A bicycle maker needs a crankset for sporting riders who stand hard on the pedals, on roads and rough tracks, in rain, mud and road salt. It consists of a left and a right crank arm, with two chainrings on the right one. The arms should look dark, smooth and full-bodied, and stay so where shoes rub them. Riders change rings while pedalling lightly. A chain thrown off outward must not jam behind the arm. Home mechanics must be able to pull the cranks off and fit standard replacement rings. Some owners will add a third, smaller ring.

| Subject | Target or limit |
|---|---|
| Volume | 10,000 pairs a year |
| Arm length, spindle to pedal axis | 175 mm, both arms alike within 0.2 mm |
| Spindle | Square taper, 12.65 mm across flats at its tip, each face sloping 2°; M8 x 1 crank bolt |
| Puller thread | M22 x 1, at least 8 mm long |
| Pedals | 9/16 inch x 20 TPI, right-hand on the right, left-hand on the left; at least 12 mm of thread; shoulder 18 mm across |
| Pedal seat | At most 35 mm outboard of the spindle's tip |
| Chain | 1/2 x 3/32 inch, 2.38 mm inside, 7 mm over its pins |
| Rings, to suit the derailleur | 44 and 30 teeth, tooth planes 7 to 8 mm apart |
| Ring fixing | Five holes on a 94 mm circle; third ring on a 58 mm circle, M8 x 0.75 |
| Strength | 1,800 N on a pedal, 65 mm outboard of its seat, arm level or hanging: no lasting bend |
| Fatigue | ISO 4210-8 crank test, 1,800 N, 50,000 cycles |
| Changing up | Starts within half a turn, with 250 N on the pedal |
| Scuffs | 1 mm deep between hub and pedal: no change of colour |
| Mass, complete | At most 700 g |

## Design

Heights (z) are measured from the outer ring's seat, positive toward the frame. x runs from the spindle along the arm.

**What the foot and chain do**

1. *Loads.* On a level arm the foot gives 1,800 N × 0.175 m = 315 N·m at the spindle, and twists the arm because it stands outboard. On a hanging arm it bends the arm sideways, the thin way. The chain answers with 315 / 0.0890 = 3,540 N on 44 teeth, or 315 / 0.0607 = 5,190 N on 30.

**An arm that is strong inside and dark outside**

2. *Material of the load path.* I weigh three arms.
   - All moulded in glass-filled nylon: at x = 80 a hanging arm sees 1,800 N × 78 mm = 141 N·m. A section 33 × 16 mm has a modulus of about 1,400 mm³, so the stress is 100 MPa. That is about the breaking strength of the moist material, before any fatigue.
   - Carbon laminate: lighter and stiffer. But the square and two threads need metal, and each joint to it must carry the rider's load for life.
   - One aluminium forging from spindle to pedal, with no joint at all. I choose this, in 7075-T6, and accept its weight.

3. *Colour.* Anodising is about 10 µm thick, so a 1 mm scuff goes through it. The forged spine therefore gets a moulded shell of black PA6-GF30, 1.5 mm on the faces, coloured right through. It carries no load.

4. *Beam.* Inside a 16 mm arm the spine is 13 mm deep, growing to 15 at the pedal. At x = 80 it is about 27 mm wide. With its rounded edges the modulus is about 640 mm³, so 141 N·m gives 220 MPa.

5. *Step outward.* A straight arm would have its inboard face at z = -2, but the outer ring reaches to -3. The arm therefore steps out 13 mm at a 9° slope. The pedal seats at z = -33.3, which is 30.8 mm beyond the spindle's tip.

**Ends that meet standard parts**

6. *Square.* The taper is 18 mm long. The spindle's tip starts 4 mm from the bolt's seat and ends 2.5 mm from it after the crank is drawn up 1.5 mm, so the wedge is the stop. The M22 x 1 recess outboard has 11 mm of thread and gives the broach room to run out.

7. *Pedal eye.* The thread is 16.3 mm long. Its 20 mm seat stands 0.3 mm proud of the shell, so the pedal's shoulder bears on metal.

**Getting 315 N·m into the rings**

8. *Separate spider.* A spider forged with the right arm would need its own shell mould, closing around five overhanging arms. With a separate one, one mould serves both hands.

9. *Lobed boss.* Two M6 screws 39 mm apart would each carry 315 / 0.039 = 8.1 kN, or 400 MPa of shear on 20 mm², too much for stainless screws. Instead the spine has a boss with six rounded lobes, 0.025 mm larger all round than the spider's hole. The press fit removes backlash; the screws only hold the spider on its seat. An R1.5 blend relieves the boss's foot, and a 1.6 mm chamfer in the spider clears it, leaving 6.9 mm of grip.

10. *Ring spacing.* Both rings have 2 mm teeth flush with their outboard faces. The 4.5 mm spider tab plus the 3 mm outer ring puts the tooth planes 7.5 mm apart without spacers. The middle ring is 4 mm thick because it takes the harder pull.

11. *Ring bolts.* The holes begin 36° from the arm, so two flank it and a key reaches every bolt. The sleeve nuts are 8.8 mm long in a stack of 10 mm, so the heads clamp before the sleeve bottoms.

**A chain that crosses and does not jam**

12. *Changing up.* Four pins on the outer ring, at most 123° apart, lift the chain. The two teeth behind each are thinned, and six teeth of the 44 are 1.2 mm short so the chain can cross.

13. *Thrown chain.* The gap between ring and arm is over 10 mm at the teeth and still about 8 mm at the rim's inner edge, so a 7 mm chain could drop through and jam further in, where the ring's tabs pass closer to the arm. A 7 mm long pin behind the arm leaves 1.8 mm.

**Making 10,000 pairs**

- Spines and spider: drop-forged with 3° of draft, heat-treated, milled from both sides, anodised. The square is broached. Fillets match the cutters.
- Shell: moulded round the finished spine, which stands on pins in its square, recess and pedal hole; 1° of draft.
- Rings: blanked from 7075-T6 plate, milled on both faces, drilled, anodised.
- Ring bolts, sleeve nuts and pins: cold-formed steel, nickel-plated. The bolts are hardened.
- Labels for inspection: die-cut.
- Bought: two stainless M6 x 14 button-head screws with locking patch.

**Putting it together**

1. Mould a shell round each spine; stick on the labels.
2. Rivet the four shift pins and the catch pin into the outer ring.
3. Lay the spider on it, then the middle ring; push in five sleeve nuts from the frame side.
4. Fit five bolts from outboard and tighten to 6 N·m with locking compound.
5. Press the spider on the lobed boss and fit its two screws.

**Check against the brief**

- Volume: suits the forging, blanking and moulding tools chosen; not costed.
- Arm length: 175 mm, met. Likeness within 0.2 mm: to be measured; both bores are cut in one set-up.
- Spindle fit: met, 12.65 mm and 2° per face. The M8 x 1 crank bolt passes the square, 12.4 mm across at the bolt's seat, and its head has a recess 21 mm across.
- Puller thread: met, 11 mm.
- Pedals: met, 16.3 mm of thread, one of each hand, 20 mm seat.
- Pedal seat: met, 30.8 mm.
- Chain and rings: met, 44 and 30 teeth, 2 mm thick in a 2.38 mm chain, planes 7.5 mm apart.
- Ring fixing: met for the hole circles, 94 and 58 mm, and the third ring's M8 x 0.75 threads. Fit of replacement rings: to be tested; a stack under about 9.6 mm between the heads' seats, where the sleeve meets the run-out of the bolt's thread, would not be clamped without shorter sleeve nuts.
- Strength: to be tested. I estimate 340 MPa at the worst blend of the spines and up to 475 at the mouth of the pedal hole, against a yield of about 500. The square's corners yield locally when the crank is first drawn on.
- Fatigue: missed by my estimate, to be tested on the first forgings. The material bears a range of about 330 MPa for 50,000 cycles. The mouth of the pedal hole is estimated at 450 to 475, so it and the square's corners are the weak spots. In poses at or above level, the feet of both bosses, the spider's ring seats and the middle ring's tooth roots are also estimated to pass 330. So the spines need more metal round the pedal hole, the square and the bosses' feet, and the spider wider ring seats, as thicker ones would spread the tooth planes. The sizes are to be worked out until spines and spider stay within what their material bears; this adds mass. The middle ring can stay as it is, because the test holds the chain on the larger ring.
- Changing up: to be tested.
- Thrown chain: to be tested; the pin leaves a 1.8 mm gap for a 7 mm chain, but only on the arm's centre line.
- Scuffs: met on the arm's faces and sides, where the shell is about 1.5 mm thick or more; missed within about 1 mm of the two outboard metal rims, where it thins out. A sharper foot under the rims would cure it but weaken the spine, so I ask the buyer whether bare metal may show there after a scuff.
- Weather: to be tested.
- Mass: missed, 770 g against 700, and the stronger parts will add to it. Spines light enough would be stressed about a quarter more, and fatigue has no such reserve. I ask the buyer: may the crankset weigh more, or is a laminate arm wanted, with its metal joints?
- Stiffness has no target, but the foot sinks an estimated 6 mm under 1,800 N. A laminate arm would give less.

**Still open**

The model below has none of these yet:
- Stronger spines and spider: no release before they are drawn and pass the fatigue test.
- Mass: no release before the buyer answers, as the answer may change the arm.
- Scuffs at the rims: no release before the buyer answers, as a sharper foot would change the spines and what they bear.

design.py (build123d, millimetres) builds the pieces and their assembly, and ends with product, the parts list, where each made piece names the folder of its shop programs.

FILE: design.py
from functools import cache
from math import atan2, hypot, pi, radians, sin, tan

from build123d import *

# Arms and spider have their origin on the spindle axis, level with the outer ring's seat:
# x runs along the arm, z toward the bicycle's frame.

CRANK = 175
WIDTHS = [(-1.5, 45.5), (72, 34.5), (CRANK, 33)]  # place along the arm, width before draft
WAIST_R, ARM_DRAFT = 800, 1
ARM_T, SKIN = 16, 1.5
EDGE_RADII = (5, 9.5)  # inboard, outboard
HUB_FACE, OFFSET, SLOPE = -18, 13, 9  # the outboard face, and its step out to the pedal
SWELL, SWELL_TO = 2, 155  # from its bend the arm deepens toward the pedal's eye
KNEE_X, KNEE_R, BEND_R = 17, 20, 180
HUB_MID = HUB_FACE + ARM_T / 2
PEDAL_MID = HUB_MID - OFFSET
BEND_X = KNEE_X + OFFSET / tan(radians(SLOPE))
ARM_INSIDE = PEDAL_MID + ARM_T / 2
PAD_TOP, PEDAL_HOLE = 2, 15.5
PAD = [(-8.5, 0.4, 22), (-4, 0.55, 15), (-1, 0.65, 12.5), (PAD_TOP, 0.75, 11.5)]  # height, inset, end of the straight sides
LABEL_L, LABEL_W, LABEL_T = 33, 16, 0.2
LABEL_RIGHT, LABEL_LEFT = (138, 0), (132.5, -1.5)

# Spines: hub, beam and pedal eye are one forging. It carries the rider, as a moulded shell cannot
RATED, FOOT = 1800, 65  # newtons on a pedal, and how far outboard of its seat they stand
SPINE_WIDTHS = [(-2.5, 37.5), (65, 29), (CRANK, 28.5)]  # place along the arm, width before draft
SPINE_T, SPINE_RADII, DRAFT = ARM_T - 2 * SKIN, (3.5, 6.5), 3
ROOT_TOP, ROOT_FROM, ROOT_TO, ROOT_RADII = 0, 14, 30, (12, 40)  # the beam deepens under the pad
HUB_PARTING = ROOT_TOP - SPINE_RADII[0]
FLANGE_R, EAR_R, EARS = 19, 7.8, (-16, 18.5)  # at the parting line
EAR_DEPTH = 11
FLANGE_BLEND = 2  # where the flange rises from the beam
BOSS_TOP, BOSS_TOP_R, BOSS_FOOT_R, BOSS_BLEND = 13, 11, 14, 3
LOBES = [(11, 0, 8), (15, 8.5, 4.5), (0, 18, 6)]  # a quarter of the lobed boss: corner and its radius
LOBE_R, LOBE_GRIP = 17, 0.025  # the boss is so much larger all round than the spider's hole
LOBE_BLEND = 1.5  # at the boss's foot
LOBE_CHAMFER = LOBE_BLEND + 0.1  # on the spider's hole: it clears that blend and leads the boss in
SPINDLE, TAPER, TAPER_L = 12.65, 2, 18  # JIS square-taper spindle, across the flats at its tip
STAND_OFF = 4  # from that tip to the crank bolt's seat, before the bolt draws the crank up by 1.5
SQUARE = SPINDLE - 2 * STAND_OFF * tan(radians(TAPER))
SQUARE_R, LEAD_IN = 1.5, 0.3  # clear of the spindle's corners
BOLT_SEAT = BOSS_TOP - TAPER_L
PULLER_D, PULLER_PITCH, PULLER_L, RECESS_R = 22, 1, 11, 14  # M22 x 1 crank puller thread and its rim
PEDAL_D, PEDAL_PITCH = 14.29, 1.27  # 9/16 inch x 20 TPI pedal thread
SEAT_R, PEDAL_SEAT = 10, -ARM_T / 2 - SWELL - 0.3  # the pedal's shoulder bears on metal
FOOT_R, LAND = 4, SPINE_T / 2 - 0.5  # blend of the outboard bosses; spot face on which the shell's mould shuts

BOLTS, FIRST_BOLT = 5, 36
BCD, INNER_BCD = 94, 58  # compact five-bolt chainring standard
CHAIN_PITCH, ROLLER_R, FLANK = 12.7, 3.95, 22
OUTER_TEETH, MIDDLE_TEETH, MIDDLE_PHASE = 44, 30, 4
OUTER_TIP_R, MIDDLE_TIP_R = 90.6, 62.7
SHORT_TEETH, SHORT_TIP_R = (1, 8, 16), 89.4  # counted from the arm, in each half of the outer ring: the chain crosses over these
THIN_TEETH = ((0, 1), (7, 8))  # the pair behind each shift pin is thinned from outboard, to enter the lifted links
THIN_BEVEL = ((86, 0), (OUTER_TIP_R, 0.9))  # radius, depth
OUTER_RAMP, MIDDLE_RAMP = (79, 82.5, 88), (54, 56, 61)  # radii of the ramp's top and foot, and where the tips' bevel starts
OUTER_T, MIDDLE_T = 3, 4  # the smaller ring takes the harder pull
TOOTH_T, BEVEL_T = 2, 0.4
RING_TAB_W, RING_BORE_R = 19, 38.5
OUTER_RIM_R, OUTER_CORNER_R, MIDDLE_RIM_R, MIDDLE_CORNER_R = 76, 19, 49, 4
WINDOW_APEX, WINDOW_ANGLE, WINDOW_APEX_R, WINDOW_CORNER_R = 58.5, 51, 5, 2

# Spider
SPIDER_R, SPIDER_ARM_W, CROTCH_R = 54.5, 18, 15
BRIDGE_X, BRIDGE_W = 30.5, 26
SPIDER_TOP, LEDGE, TAB_T = 10.5, 7.5, 4.5
SHOULDER_R = RING_BORE_R - 0.05
SHOULDER_H, POCKET_R = 1.5, 33.5
POCKET_BLEND = 3  # where the arms step down from the flange's seat to the outer ring's
POST_TOP, POST_R, POST_FLARE, POST_END_R = 13, 6, 16, 36
SPIDER_CROWN = [(POST_END_R, LEDGE), (POST_END_R - 2, POST_TOP + 2), (0, POST_TOP + 2)]
SCREWS, SCREW_D, SCREW_PITCH, SCREW_L = (-18.5, 20.5), 6, 1, 14
SCREW_HOLE, SCREW_CBORE, SCREW_SEAT = 6.6, 11.5, 8
SCREW_TAP, SCREW_DRILL = 10, 12

# Chainring bolts and sleeve nuts, M8 x 0.75
SLEEVE_D, BOLT_D, BOLT_PITCH = 10, 8, 0.75
HEAD_D, HEAD_T, HEAD_CBORE, HEAD_EDGE_R = 12, 1.3, 12.5, 0.3
NUT_SUNK, BOLT_SUNK = 1, 0.5  # the sleeve ends short of the run-out of the bolt's thread
SLEEVE_L, SLEEVE_PLAY, SLOT_W, SLOT_DEPTH = 8.8, 0.1, 1.2, 0.9
SLOT_ANGLES = (104, 98, 130, 158, 14)
BOLT_L, BOLT_BORE, KEY, KEY_DEPTH = 10, 4.5, 5.1, 4  # the socket is ISO 4762's for a 5 mm key

# Shift pins and chain catch pin
PIN_R, SHIFT_ANGLES = 81, (16, 73, 196, 253)
PIN_HOLE, PIN_D, PIN_HEAD_D, PIN_HEAD_T, PIN_SPOT, PIN_CSK = 3, 2.9, 5.5, 1.7, 6, 4.4
CATCH_D, CATCH_L = 5, 7
CATCH_HEAD_D, CATCH_HEAD_T = 5.2, 1.2

BASE = (Align.CENTER, Align.CENTER, Align.MIN)
TOP = (Align.CENTER, Align.CENTER, Align.MAX)
PEDAL = Pos(CRANK, 0, PEDAL_MID)


def bolt_circle(diameter):
    return PolarLocations(diameter / 2, BOLTS, FIRST_BOLT)


def near(shape, x, y):
    return shape.vertices().sort_by_distance((x, y, 0))[0]


def turned(*points):
    """A solid of revolution about z through points (radius, height, corner radius if any)."""
    with BuildPart() as solid:
        with BuildSketch(Plane.XZ) as half:
            Polygon(*[point[:2] for point in points], align=None)
            for r, z, corner in [point for point in points if len(point) > 2]:
                fillet(near(half, r, z), corner)
        revolve(axis=Axis.Z)
    return solid.part


def plan(widths, inset=0):
    """A strip through these widths, with round ends."""
    with BuildSketch() as sketch:
        with BuildLine():
            points = [(x, width / 2 - inset) for x, width in widths]
            side = FilletPolyline(*points, radius=WAIST_R) if len(points) > 2 else Line(*points)
            mirror(about=Plane.XZ)
            for (x, y), way in ((points[0], Vector(points[0]) - points[1]), (points[-1], Vector(points[-1]) - points[-2])):
                TangentArc((x, y), (x, -y), tangent=way)
        make_face()
    return sketch.sketch


def cranked(height):
    """The arm's centre line, raised by this height: corners (x, z, radius)."""
    return [(KNEE_X, HUB_MID + height, KNEE_R), (BEND_X, PEDAL_MID + height, BEND_R)]


def outboard_face(depth):
    """The line that lies this deep outboard of the centre line, and swells toward the pedal."""
    return [*cranked(-depth), (SWELL_TO, PEDAL_MID - depth - SWELL, BEND_R)]


def spine_top(lower=0):
    """The spine's inboard face: down a ramp from the hub, then along the arm."""
    toe = HUB_MID + SPINE_T / 2 - (ROOT_TO - KNEE_X) * tan(radians(SLOPE))
    return [(ROOT_FROM, ROOT_TOP - lower, ROOT_RADII[0] - lower), (ROOT_TO, toe - lower, ROOT_RADII[1] + lower), cranked(SPINE_T / 2 - lower)[1]]


def layer(low, high, reach=60):
    """The room between two lines of corners, which run out level at both ends."""
    with BuildPart() as slab:
        with BuildSketch(Plane.XZ) as side:
            under, over = ([(-reach, line[0][1]), *[(x, z) for x, z, _ in line], (CRANK + reach, line[-1][1])] for line in (low, high))
            Polygon(*under, *over[::-1], align=None)
            for x, z, radius in low + high:
                fillet(near(side, x, z), radius)
        extrude(amount=reach, both=True)
    return slab.part


def blade(widths, draft, inboard, outboard, radii):
    """A drafted strip between two faces, with both its edges rounded."""
    with BuildPart() as body:
        with BuildSketch(Plane.XY.offset(PAD_TOP)):
            add(plan(widths))
        extrude(amount=-40, taper=draft)
        add(layer(outboard, inboard), mode=Mode.INTERSECT)
        for (*_, (_, z, _)), radius in zip((inboard, outboard), radii):
            fillet(body.edges().filter_by_position(Axis.Z, z - 0.1, z + 0.1).sort_by(Axis.X)[-1], radius)
    return body.part


@cache
def arm_form():
    """The outside of an arm: the blade, the raised pad with its crescent ramp, and the mouth of the pedal's hole."""
    (heel_x, heel), (waist_x, waist), _ = WIDTHS
    with BuildPart() as arm:
        for z, inset, x in PAD:
            with BuildSketch(Plane.XY.offset(z)):
                add(plan([(heel_x, heel), (x, heel + (waist - heel) * (x - heel_x) / (waist_x - heel_x))], inset))
        loft()
        fillet(arm.edges().group_by(Axis.Z)[-1], 0.6)
        add(blade(WIDTHS, ARM_DRAFT, cranked(ARM_T / 2), outboard_face(ARM_T / 2), EDGE_RADII))
        with Locations(PEDAL * Pos(0, 0, LAND)):
            Cylinder(PEDAL_HOLE / 2, 2 * SKIN, align=BASE, mode=Mode.SUBTRACT)
    return arm.part


@cache
def spine_body(top=PAD_TOP, stock=0):
    """What both spines share: the beam, the outboard bosses for pedal and puller, and the eared flange."""
    with BuildPart() as spine:
        add(blade(SPINE_WIDTHS, DRAFT, spine_top(), outboard_face(SPINE_T / 2), SPINE_RADII))
        for place, rim, face in ((PEDAL, SEAT_R, PEDAL_SEAT), (Pos(0, 0, HUB_MID), RECESS_R, -ARM_T / 2)):
            with Locations(place):
                Cone(rim - 0.5, rim + 1.3, 2 - face, align=TOP)
            fillet(spine.edges(Select.NEW), FOOT_R)
            with Locations(place * Pos(0, 0, face - stock)):
                Cylinder(rim + 1, 2, align=TOP, mode=Mode.SUBTRACT)
        with BuildSketch(Plane.XY.offset(HUB_PARTING)) as flange:
            Circle(FLANGE_R)
            with Locations(*[(x, 0) for x in EARS]):
                Circle(EAR_R)
            fillet([v for v in flange.vertices() if abs(v.Y) > 1], 3)
        extrude(amount=top - HUB_PARTING, taper=DRAFT)
        with Locations((EARS[0], 0, HUB_PARTING)):  # the ears run down into the beam
            add(turned((0, 0), (EAR_R, 0), (EAR_R - EAR_DEPTH * tan(radians(DRAFT)), -EAR_DEPTH, 6), (0, -EAR_DEPTH)))
        with Locations((EARS[1], 0, HUB_PARTING)):
            Cylinder(EAR_R, FLANGE_BLEND, align=TOP, rotation=(0, 0, 180))
        fillet(spine.edges(Select.NEW).sort_by(Axis.Z)[0], FLANGE_BLEND)
    return spine.part


def square(z, more=0):
    """The tapered hole's outline at this height."""
    side = SQUARE + 2 * (z - BOLT_SEAT) * tan(radians(TAPER)) + 2 * more
    return RectangleRounded(side, side, SQUARE_R + more, mode=Mode.PRIVATE)


def square_taper():
    with BuildPart() as taper:
        for z, more in ((BOLT_SEAT, 0), (BOSS_TOP - LEAD_IN, 0), (BOSS_TOP, LEAD_IN)):
            with BuildSketch(Plane.XY.offset(z)):
                add(square(z, more))
        loft(ruled=True)
    return taper.part


def spine_bores():
    """Tapered square, puller thread and pedal thread."""
    with BuildPart() as bores:
        add(square_taper())
        with Locations((0, 0, HUB_FACE)):
            Cylinder(PULLER_D / 2, PULLER_L, align=BASE)
            Cylinder((PULLER_D - PULLER_PITCH) / 2, BOLT_SEAT - HUB_FACE, align=BASE)
        with Locations(PEDAL):
            Cylinder(PEDAL_D / 2, 2 * ARM_T)
            with Locations((0, 0, LAND)):
                Cylinder(PEDAL_HOLE / 2, SKIN, align=BASE)
    return bores.part


def lobes(more=0):
    corners = {(sx * x, sy * y): r for x, y, r in LOBES for sx in (1, -1) for sy in (1, -1)}
    with BuildSketch() as sketch:
        Polygon(*sorted(corners, key=lambda p: atan2(p[1], p[0])), align=None)
        for (x, y), radius in corners.items():
            fillet(near(sketch, x, y), radius)
        if more:
            offset(amount=more)
    return sketch.sketch


def make_right_spine():
    """Its pedal thread is right-handed."""
    with BuildPart() as spine:
        with BuildSketch(Plane.XY.offset(PAD_TOP)):
            add(lobes(LOBE_GRIP))
        extrude(amount=BOSS_TOP - PAD_TOP)
        add(turned((0, PAD_TOP), (LOBE_R, PAD_TOP), (LOBE_R, SPIDER_TOP), (BOSS_TOP_R, BOSS_TOP), (0, BOSS_TOP)), mode=Mode.INTERSECT)
        add(spine_body())
        flange = spine.faces().filter_by(Plane.XY).filter_by_position(Axis.Z, PAD_TOP - 0.1, PAD_TOP + 0.1)[0]
        fillet(flange.inner_wires().edges(), LOBE_BLEND)
        add(spine_bores(), mode=Mode.SUBTRACT)
        with Locations(*[(x, 0, PAD_TOP) for x in SCREWS]):
            Hole(SCREW_D / 2, SCREW_TAP)
            Hole((SCREW_D - SCREW_PITCH) / 2, SCREW_DRILL)
    return spine.part


def make_left_spine():
    """Its pedal thread is left-handed."""
    with BuildPart() as spine:
        add(spine_body())
        with Locations((0, 0, PAD_TOP)):
            Cone(BOSS_FOOT_R, BOSS_TOP_R, BOSS_TOP - PAD_TOP, align=BASE)
        foot = spine.edges().filter_by(GeomType.CIRCLE).filter_by(lambda edge: abs(edge.radius - BOSS_FOOT_R) < 0.01)
        fillet(foot.sort_by(Axis.Z)[-1], BOSS_BLEND)
        add(spine_bores(), mode=Mode.SUBTRACT)
    return spine.part


def make_arm_shell():
    with BuildPart() as shell:
        add(arm_form())
        add(spine_body(), mode=Mode.SUBTRACT)
    return shell.part


def spider_body(profile, top=POST_TOP):
    """Five drafted arms and their posts, within a turned profile."""
    with BuildPart() as spider:
        with BuildSketch(Plane.XY.offset(PAD_TOP)) as arms:
            with PolarLocations(SPIDER_R / 2, BOLTS, FIRST_BOLT):
                SlotOverall(SPIDER_R, SPIDER_ARM_W)
            Circle(SPIDER_ARM_W * 0.8)
            fillet(arms.vertices().filter_by(lambda v: hypot(v.X, v.Y) < SPIDER_ARM_W), CROTCH_R)
            Rectangle(BRIDGE_X, BRIDGE_W, align=(Align.MIN, Align.CENTER))
            fillet(arms.vertices().filter_by_position(Axis.X, BRIDGE_X - 0.01, BRIDGE_X + 0.01), 3)
        extrude(arms.sketch, amount=SPIDER_TOP - PAD_TOP, taper=DRAFT)
        fillet(spider.edges().group_by(Axis.Z)[-1], 0.6)
        extrude(arms.sketch, amount=-(PAD_TOP + SHOULDER_H), taper=DRAFT)
        with BuildPart(mode=Mode.PRIVATE) as post:
            with BuildSketch(Plane.XY.offset(SPIDER_TOP - 1)) as foot:
                apex = INNER_BCD / 2 - POST_R / sin(radians(POST_FLARE))
                half = (POST_END_R - apex) * tan(radians(POST_FLARE))
                Polygon((apex, 0), (POST_END_R, -half), (POST_END_R, half), align=None)
                fillet(near(foot, apex, 0), POST_R)
            extrude(amount=top - SPIDER_TOP + 1, taper=8)
        with bolt_circle(0):
            add(post.part)
        add(turned(*profile), mode=Mode.INTERSECT)
    return spider.part


def make_spider():
    with BuildPart() as spider:
        add(spider_body([(0, PAD_TOP), (POCKET_R, PAD_TOP, POCKET_BLEND), (POCKET_R, -SHOULDER_H), (SHOULDER_R, -SHOULDER_H), (SHOULDER_R, 0),
                         (SPIDER_R + 1, 0), (SPIDER_R + 1, TAB_T), (SHOULDER_R, TAB_T), (SHOULDER_R, LEDGE), *SPIDER_CROWN]))
        extrude(lobes(), amount=POST_TOP, mode=Mode.SUBTRACT)
        chamfer(spider.edges(Select.NEW).group_by(Axis.Z)[0], LOBE_CHAMFER)
        with bolt_circle(BCD):
            Hole(SLEEVE_D / 2)
        with bolt_circle(INNER_BCD):  # for a third ring
            Hole(BOLT_D / 2)
        with Locations(*[(x, 0, SCREW_SEAT) for x in SCREWS]):
            CounterBoreHole(SCREW_HOLE / 2, SCREW_CBORE / 2, 0)
    return spider.part


def pitch_radius(teeth):
    return CHAIN_PITCH / 2 / sin(pi / teeth)


def tooth_gap(teeth):
    """A roller seat on the x axis, with straight flanks."""
    with BuildSketch() as gap:
        apex, half = pitch_radius(teeth) - ROLLER_R / sin(radians(FLANK)), CHAIN_PITCH / 2 - 0.3
        mouth = apex + half / tan(radians(FLANK))
        Polygon((apex, 0), (mouth, -half), (mouth, half), align=None)
        fillet(near(gap, apex, 0), ROLLER_R)
    return gap.sketch


def ring_opening(rim, corner, stock=0):
    """The inside of a ring, between its five tabs."""
    with BuildSketch() as opening:
        Circle(rim)
        with bolt_circle(2 * rim):
            Rectangle(2 * rim - RING_BORE_R, RING_TAB_W, mode=Mode.SUBTRACT)
        Circle(RING_BORE_R - stock)
        fillet(opening.vertices().filter_by(lambda v: hypot(v.X, v.Y) > rim - 0.1), corner)
    return opening.sketch


def ring_windows():
    """The three-cornered window in the fork of each arm of the outer ring."""
    with BuildSketch() as window:
        half = 30 * tan(radians(WINDOW_ANGLE))
        Polygon((WINDOW_APEX, 0), (WINDOW_APEX + 30, -half), (WINDOW_APEX + 30, half), align=None)
        Circle(OUTER_RIM_R, mode=Mode.INTERSECT)
        fillet(window.vertices().filter_by(lambda v: abs(v.Y) > 1), WINDOW_CORNER_R)
        fillet(near(window, WINDOW_APEX, 0), WINDOW_APEX_R)
    return [place * window.face() for place in bolt_circle(0)]


def ring_face(thickness, tip, ramp):
    """The inboard face from the web down the ramp to the bevelled tooth tip, as (radius, height)."""
    return [(ramp[0], thickness), (ramp[1], TOOTH_T), (ramp[2], TOOTH_T), (tip, TOOTH_T - BEVEL_T)]


def ring(teeth, phase, thickness, tip, ramp, openings):
    """A toothed plate with its outboard face on z = 0."""
    with BuildPart() as plate:
        add(turned((0, 0), (0, thickness), *ring_face(thickness, tip, ramp), (tip, BEVEL_T), (ramp[2], 0)))
        with BuildSketch():
            add(openings)
            with PolarLocations(0, teeth, phase + 180 / teeth):
                add(tooth_gap(teeth))
        extrude(amount=thickness, mode=Mode.SUBTRACT)
        with bolt_circle(BCD):
            Hole(SLEEVE_D / 2)
    return plate.part


def pin_places(angles, z=0):
    return [Rot(0, 0, angle) * Pos(PIN_R, 0, z) for angle in angles]


def tooth_angle(number):
    return number * 360 / OUTER_TEETH


def shift_gates():
    """What is cut from one half of the outer ring's teeth, so that the chain can cross."""
    (start, _), (tip, depth) = THIN_BEVEL
    with BuildPart() as gates:
        for first, last in THIN_TEETH:
            with BuildSketch(Plane.XZ.rotated((0, 0, tooth_angle(first - 0.5)))):
                Polygon((start, 0), (2 * tip - start, 0), (2 * tip - start, 2 * depth), align=None)
            revolve(axis=Axis.Z, revolution_arc=tooth_angle(last - first + 1))
        with Locations(*[Rot(0, 0, tooth_angle(number)) * Pos(SHORT_TIP_R + ROLLER_R, 0) for number in SHORT_TEETH]):
            Box(2 * ROLLER_R, 2 * ROLLER_R, OUTER_T, align=BASE)
    return gates.part


def make_outer_ring():
    with BuildPart() as outer:
        add(ring(OUTER_TEETH, 0, OUTER_T, OUTER_TIP_R, OUTER_RAMP, [ring_opening(OUTER_RIM_R, OUTER_CORNER_R), *ring_windows()]))
        with PolarLocations(0, 2):
            add(shift_gates(), mode=Mode.SUBTRACT)
        with bolt_circle(BCD):  # seats for the bolt heads
            Cylinder(HEAD_CBORE / 2, BOLT_SUNK, align=BASE, mode=Mode.SUBTRACT)
        with Locations(*pin_places((0, *SHIFT_ANGLES), TOOTH_T)):
            CounterBoreHole(PIN_HOLE / 2, PIN_SPOT / 2, 0)
        with Locations(*pin_places(SHIFT_ANGLES)):  # countersinks for the pins' tails
            Cone(PIN_CSK / 2, 0, PIN_CSK / 2, align=BASE, mode=Mode.SUBTRACT)
    return outer.part


def make_middle_ring():
    with BuildPart() as middle:
        add(ring(MIDDLE_TEETH, MIDDLE_PHASE, MIDDLE_T, MIDDLE_TIP_R, MIDDLE_RAMP, [ring_opening(MIDDLE_RIM_R, MIDDLE_CORNER_R)]))
        with Locations((0, 0, MIDDLE_T)), bolt_circle(BCD):
            Cylinder(HEAD_CBORE / 2, NUT_SUNK, align=TOP, mode=Mode.SUBTRACT)
    return middle.part


def headed(head_d, head_t, shank_d, length):
    """A flat head on z = 0, with its shank below."""
    with BuildPart() as part:
        Cylinder(head_d / 2, head_t, align=BASE)
        fillet(part.edges().group_by(Axis.Z)[-1], HEAD_EDGE_R)
        Cylinder(shank_d / 2, length, align=TOP)
    return part.part


def make_sleeve_nut():
    with BuildPart() as nut:
        add(headed(HEAD_D, HEAD_T, SLEEVE_D - SLEEVE_PLAY, SLEEVE_L))
        Hole(BOLT_D / 2)
        with Locations((0, 0, HEAD_T)):
            Box(HEAD_D, SLOT_W, SLOT_DEPTH, align=TOP, mode=Mode.SUBTRACT)
    return nut.part


def make_ring_bolt():
    with BuildPart() as bolt:
        add(headed(HEAD_D, HEAD_T, BOLT_D, BOLT_L))
        Hole(BOLT_BORE / 2)
        with BuildSketch(Plane.XY.offset(HEAD_T)):  # for a 5 mm hexagon key
            RegularPolygon(KEY / 2, 6, major_radius=False)
        extrude(amount=-KEY_DEPTH, mode=Mode.SUBTRACT)
    return bolt.part

def make_shift_pin():
    """Its tail is riveted into a countersink, flush with the ring's outboard face."""
    with BuildPart() as pin:
        add(headed(PIN_HEAD_D, PIN_HEAD_T, PIN_D, TOOTH_T))
        with Locations((0, 0, -TOOTH_T)):
            Cone(PIN_CSK / 2, PIN_D / 2, (PIN_CSK - PIN_D) / 2, align=BASE)
    return pin.part


def make_catch_pin():
    """Its tail is spread over the ring's inboard face by a star punch."""
    with BuildPart() as pin:
        add(Rot(180, 0, 0) * headed(CATCH_D, CATCH_L, PIN_D, TOOTH_T))
        with Locations((0, 0, TOOTH_T)):
            add(headed(CATCH_HEAD_D, CATCH_HEAD_T, PIN_D, TOOTH_T))
        with BuildSketch(Plane.XY.offset(TOOTH_T + CATCH_HEAD_T)):
            add(star(2.8))
        extrude(amount=-0.5, mode=Mode.SUBTRACT)
    return pin.part

def star(across):
    with BuildSketch() as sketch:
        Circle(across / 2)
        with PolarLocations(0.54 * across, 6):
            Circle(0.18 * across, mode=Mode.SUBTRACT)
    return sketch.sketch


def make_spider_screw():
    """ISO 7380 button head, M6 x 14, with a T30 hexalobular socket."""
    head_d, head_t = 10.5, 3.3
    with BuildPart() as screw:
        Cylinder(head_d / 2, head_t, align=BASE)
        fillet(screw.edges().group_by(Axis.Z)[-1], 2.3)
        Cylinder(SCREW_D / 2, SCREW_L, align=TOP)
        with BuildSketch(Plane.XY.offset(head_t)):
            add(star(5.6))
        extrude(amount=-2.3, mode=Mode.SUBTRACT)
    return screw.part


def make_label():
    with BuildPart() as label:
        Box(LABEL_L, LABEL_W, LABEL_T, align=BASE)
    return label.part


LEAN, LEFT_AT, LEFT_TURN = 6.2, (-8.5, -112.2), -1.5
LIFT = 50

if __name__ == "__main__":
    shell, label = make_arm_shell(), make_label()
    nut, bolt, shift_pin, screw = make_sleeve_nut(), make_ring_bolt(), make_shift_pin(), make_spider_screw()
    lean = Rot(0, -LEAN, 0)
    right = Pos(0, 0, -(lean * shell).bounding_box().min.Z) * lean
    left = Pos(*LEFT_AT) * Rot(0, 0, LEFT_TURN) * right
    bolt_places = [right * place for place in bolt_circle(BCD)]
    assembly = Compound(children=[
        right * make_right_spine(),  # Right spine-1
        left * make_left_spine(),  # Left spine-1
        *[side * shell for side in (right, left)],  # Arm shell
        right * Pos(*LABEL_RIGHT, ARM_INSIDE) * label,  # Label-1
        left * Pos(*LABEL_LEFT, ARM_INSIDE) * label,  # Label-2
        right * make_spider(),  # Spider-1
        *[right * Pos(x, 0, SCREW_SEAT) * screw for x in SCREWS],  # Spider screw
        right * Pos(0, 0, -OUTER_T) * make_outer_ring(),  # Outer ring-1
        right * Pos(0, 0, TAB_T) * make_middle_ring(),  # Middle ring-1
        *[place * Pos(0, 0, TAB_T + MIDDLE_T - NUT_SUNK) * Rot(0, 0, a) * nut for place, a in zip(bolt_places, SLOT_ANGLES)],  # Sleeve nut
        *[place * Pos(0, 0, BOLT_SUNK - OUTER_T) * Rot(180, 0, 0) * bolt for place in bolt_places],  # Ring bolt
        *[right * place * shift_pin for place in pin_places(SHIFT_ANGLES, TOOTH_T - OUTER_T)],  # Shift pin
        right * Pos(PIN_R, 0, -OUTER_T) * make_catch_pin(),  # Catch pin-1
    ])

    def at(side, *point):
        return list((side * Pos(*point)).position)

    def way(side, *direction):
        return list((side * Pos(*direction)).position - side.position)

    def copies(name, count):
        return [f"{name}-{k + 1}" for k in range(count)]

    def made(folder, material, finish, *threads, **more):
        return {"folder": folder, "material": material, "finish": finish, "threads": list(threads), **more}

    def thread(d, pitch, start, end, male=False):
        return {"male": male, "d": d, "pitch": pitch, "from": list(start), "to": list(end)}

    def arm(name, side, n):
        """The shell is not slid on but moulded round the spine"""
        return [{"put": [f"{name} spine-1"]},
                {"put": [f"Arm shell-{n}"], "from": way(side, 0, 0, 1), "travel": 40},
                {"put": [f"Label-{n}"], "from": way(side, 0, 0, 1), "travel": 10}]

    inboard, outboard = way(right, 0, 0, 1), way(right, 0, 0, -1)
    left_crank = ["Left spine-1", "Arm shell-2", "Label-2"]
    right_crank = ["Right spine-1", "Arm shell-1", "Label-1", "Spider-1",
                   "Outer ring-1", "Middle ring-1", "Catch pin-1", *copies("Spider screw", 2), *copies("Shift pin", 4),
                   *copies("Sleeve nut", BOLTS), *copies("Ring bolt", BOLTS)]
    product = {
        "name": "Carbon crankset", "yearly": 10000, "part_of": "bicycle",
        "pieces": {
            "Right spine": made("right_spine", "aluminium 7075-T6", "aluminium",
                                *[thread(SCREW_D, SCREW_PITCH, (x, 0, PAD_TOP), (x, 0, PAD_TOP - SCREW_TAP)) for x in SCREWS]),
            # Its 9/16-20 thread is left-handed; "mates" names the size only
            "Left spine": made("left_spine", "aluminium 7075-T6", "aluminium"),
            "Arm shell": made("arm_shell", "PA6-GF30", "#1c1c1e plastic"),
            "Label": made("label", "card", "white card"),
            "Spider": made("spider", "aluminium 7075-T6", "aluminium"),
            "Outer ring": made("outer_ring", "aluminium 7075-T6", "aluminium"),
            "Middle ring": made("middle_ring", "aluminium 7075-T6", "aluminium"),
            "Sleeve nut": made("sleeve_nut", "cold-heading steel C10C", "nickel", thread(BOLT_D, BOLT_PITCH, (0, 0, HEAD_T), (0, 0, -SLEEVE_L))),
            # Tightened to 6 N m with locking compound, which has no join of its own
            "Ring bolt": made("ring_bolt", "bolt steel 23MnB4", "nickel", thread(BOLT_D, BOLT_PITCH, (0, 0, -BOLT_PITCH), (0, 0, -BOLT_L), True)),
            "Shift pin": made("shift_pin", "cold-heading steel C10C", "nickel", set=True),
            "Catch pin": made("catch_pin", "cold-heading steel C10C", "nickel", set=True),
            "Spider screw": {"bought": "button head screw M6 x 14, hexalobular socket T30, with locking patch", "material": "stainless steel 304",
                             "finish": "stainless steel", "threads": [thread(SCREW_D, SCREW_PITCH, (0, 0, 0), (0, 0, -SCREW_L), True)]}},
        "bodies": {"left crank": left_crank, "right crank": right_crank},
        "joins": [["Arm shell-1", "Right spine-1", "overmould"], ["Arm shell-2", "Left spine-1", "overmould"],
                  ["Spider-1", "Right spine-1", "press"],
                  *[[f"Label-{n}", f"Arm shell-{n}", "glue"] for n in (1, 2)],
                  *[[pin, "Outer ring-1", "stake"] for pin in ("Catch pin-1", *copies("Shift pin", 4))]],
        # On the bicycle both cranks are wedged on one spindle, 180 degrees apart, and turn together either way without end.
        "joints": [{"name": "spindle", "type": "turn-slide", "on": "left crank", "moves": "right crank", "at": at(right, 0, 0, 0), "axis": inboard,
                    "range": {"slide": [0, LIFT], "turn": [-360, 720]}, "after": {"spindle.slide": LIFT}, "hosted": True}],
        "order": [*arm("Right", right, 1),
                  {"group": "rings", "steps": [
                      {"put": ["Outer ring-1"]},
                      {"put": copies("Shift pin", 4), "from": inboard, "travel": 10},
                      {"put": ["Catch pin-1"], "from": outboard, "travel": 10},
                      {"put": ["Spider-1"], "from": inboard, "travel": 20},
                      {"put": ["Middle ring-1"], "from": inboard, "travel": 20},
                      {"put": copies("Sleeve nut", BOLTS), "from": inboard, "travel": 20},
                      {"put": copies("Ring bolt", BOLTS), "from": outboard, "travel": 20}]},
                  {"put": ["@rings"], "from": inboard, "travel": 40},
                  {"put": copies("Spider screw", 2), "from": inboard, "travel": 20},
                  {"group": "left", "steps": arm("Left", left, 2)},
                  {"put": ["@left"], "from": [0, -1, 0], "travel": 30}],
        "show": [{"move": {"spindle.slide": LIFT}, "seconds": 1}, {"move": {"spindle.turn": 720}, "seconds": 5, "steady": True}],
        "spec": {"grams": 770,
                 # The foot on a level arm and on a hanging one, and the chain's pull that answers it on either ring
                 "loads": [*[{"on": f"{name} spine-1", "newtons": RATED, "way": way(side, *push), "at": at(side * PEDAL, 0, 0, PEDAL_SEAT - FOOT)}
                             for name, side, forward in (("Right", right, 1), ("Left", left, -1)) for push in ((0, forward, 0), (1, 0, 0))],
                           *[{"on": name, "newtons": round(RATED * CRANK / pitch_radius(teeth)), "way": way(right, 1, 0, 0),
                              "at": at(right, 0, pitch_radius(teeth), z + TOOTH_T / 2)}
                             for name, teeth, z in (("Outer ring-1", OUTER_TEETH, -OUTER_T), ("Middle ring-1", MIDDLE_TEETH, TAB_T))]],
                 "mates": [*[[f"{name} spine-1", size] for name in ("Right", "Left") for size in ("M22x1", "9/16-20")], ["Spider-1", f"PCD {INNER_BCD}"]]},
    }
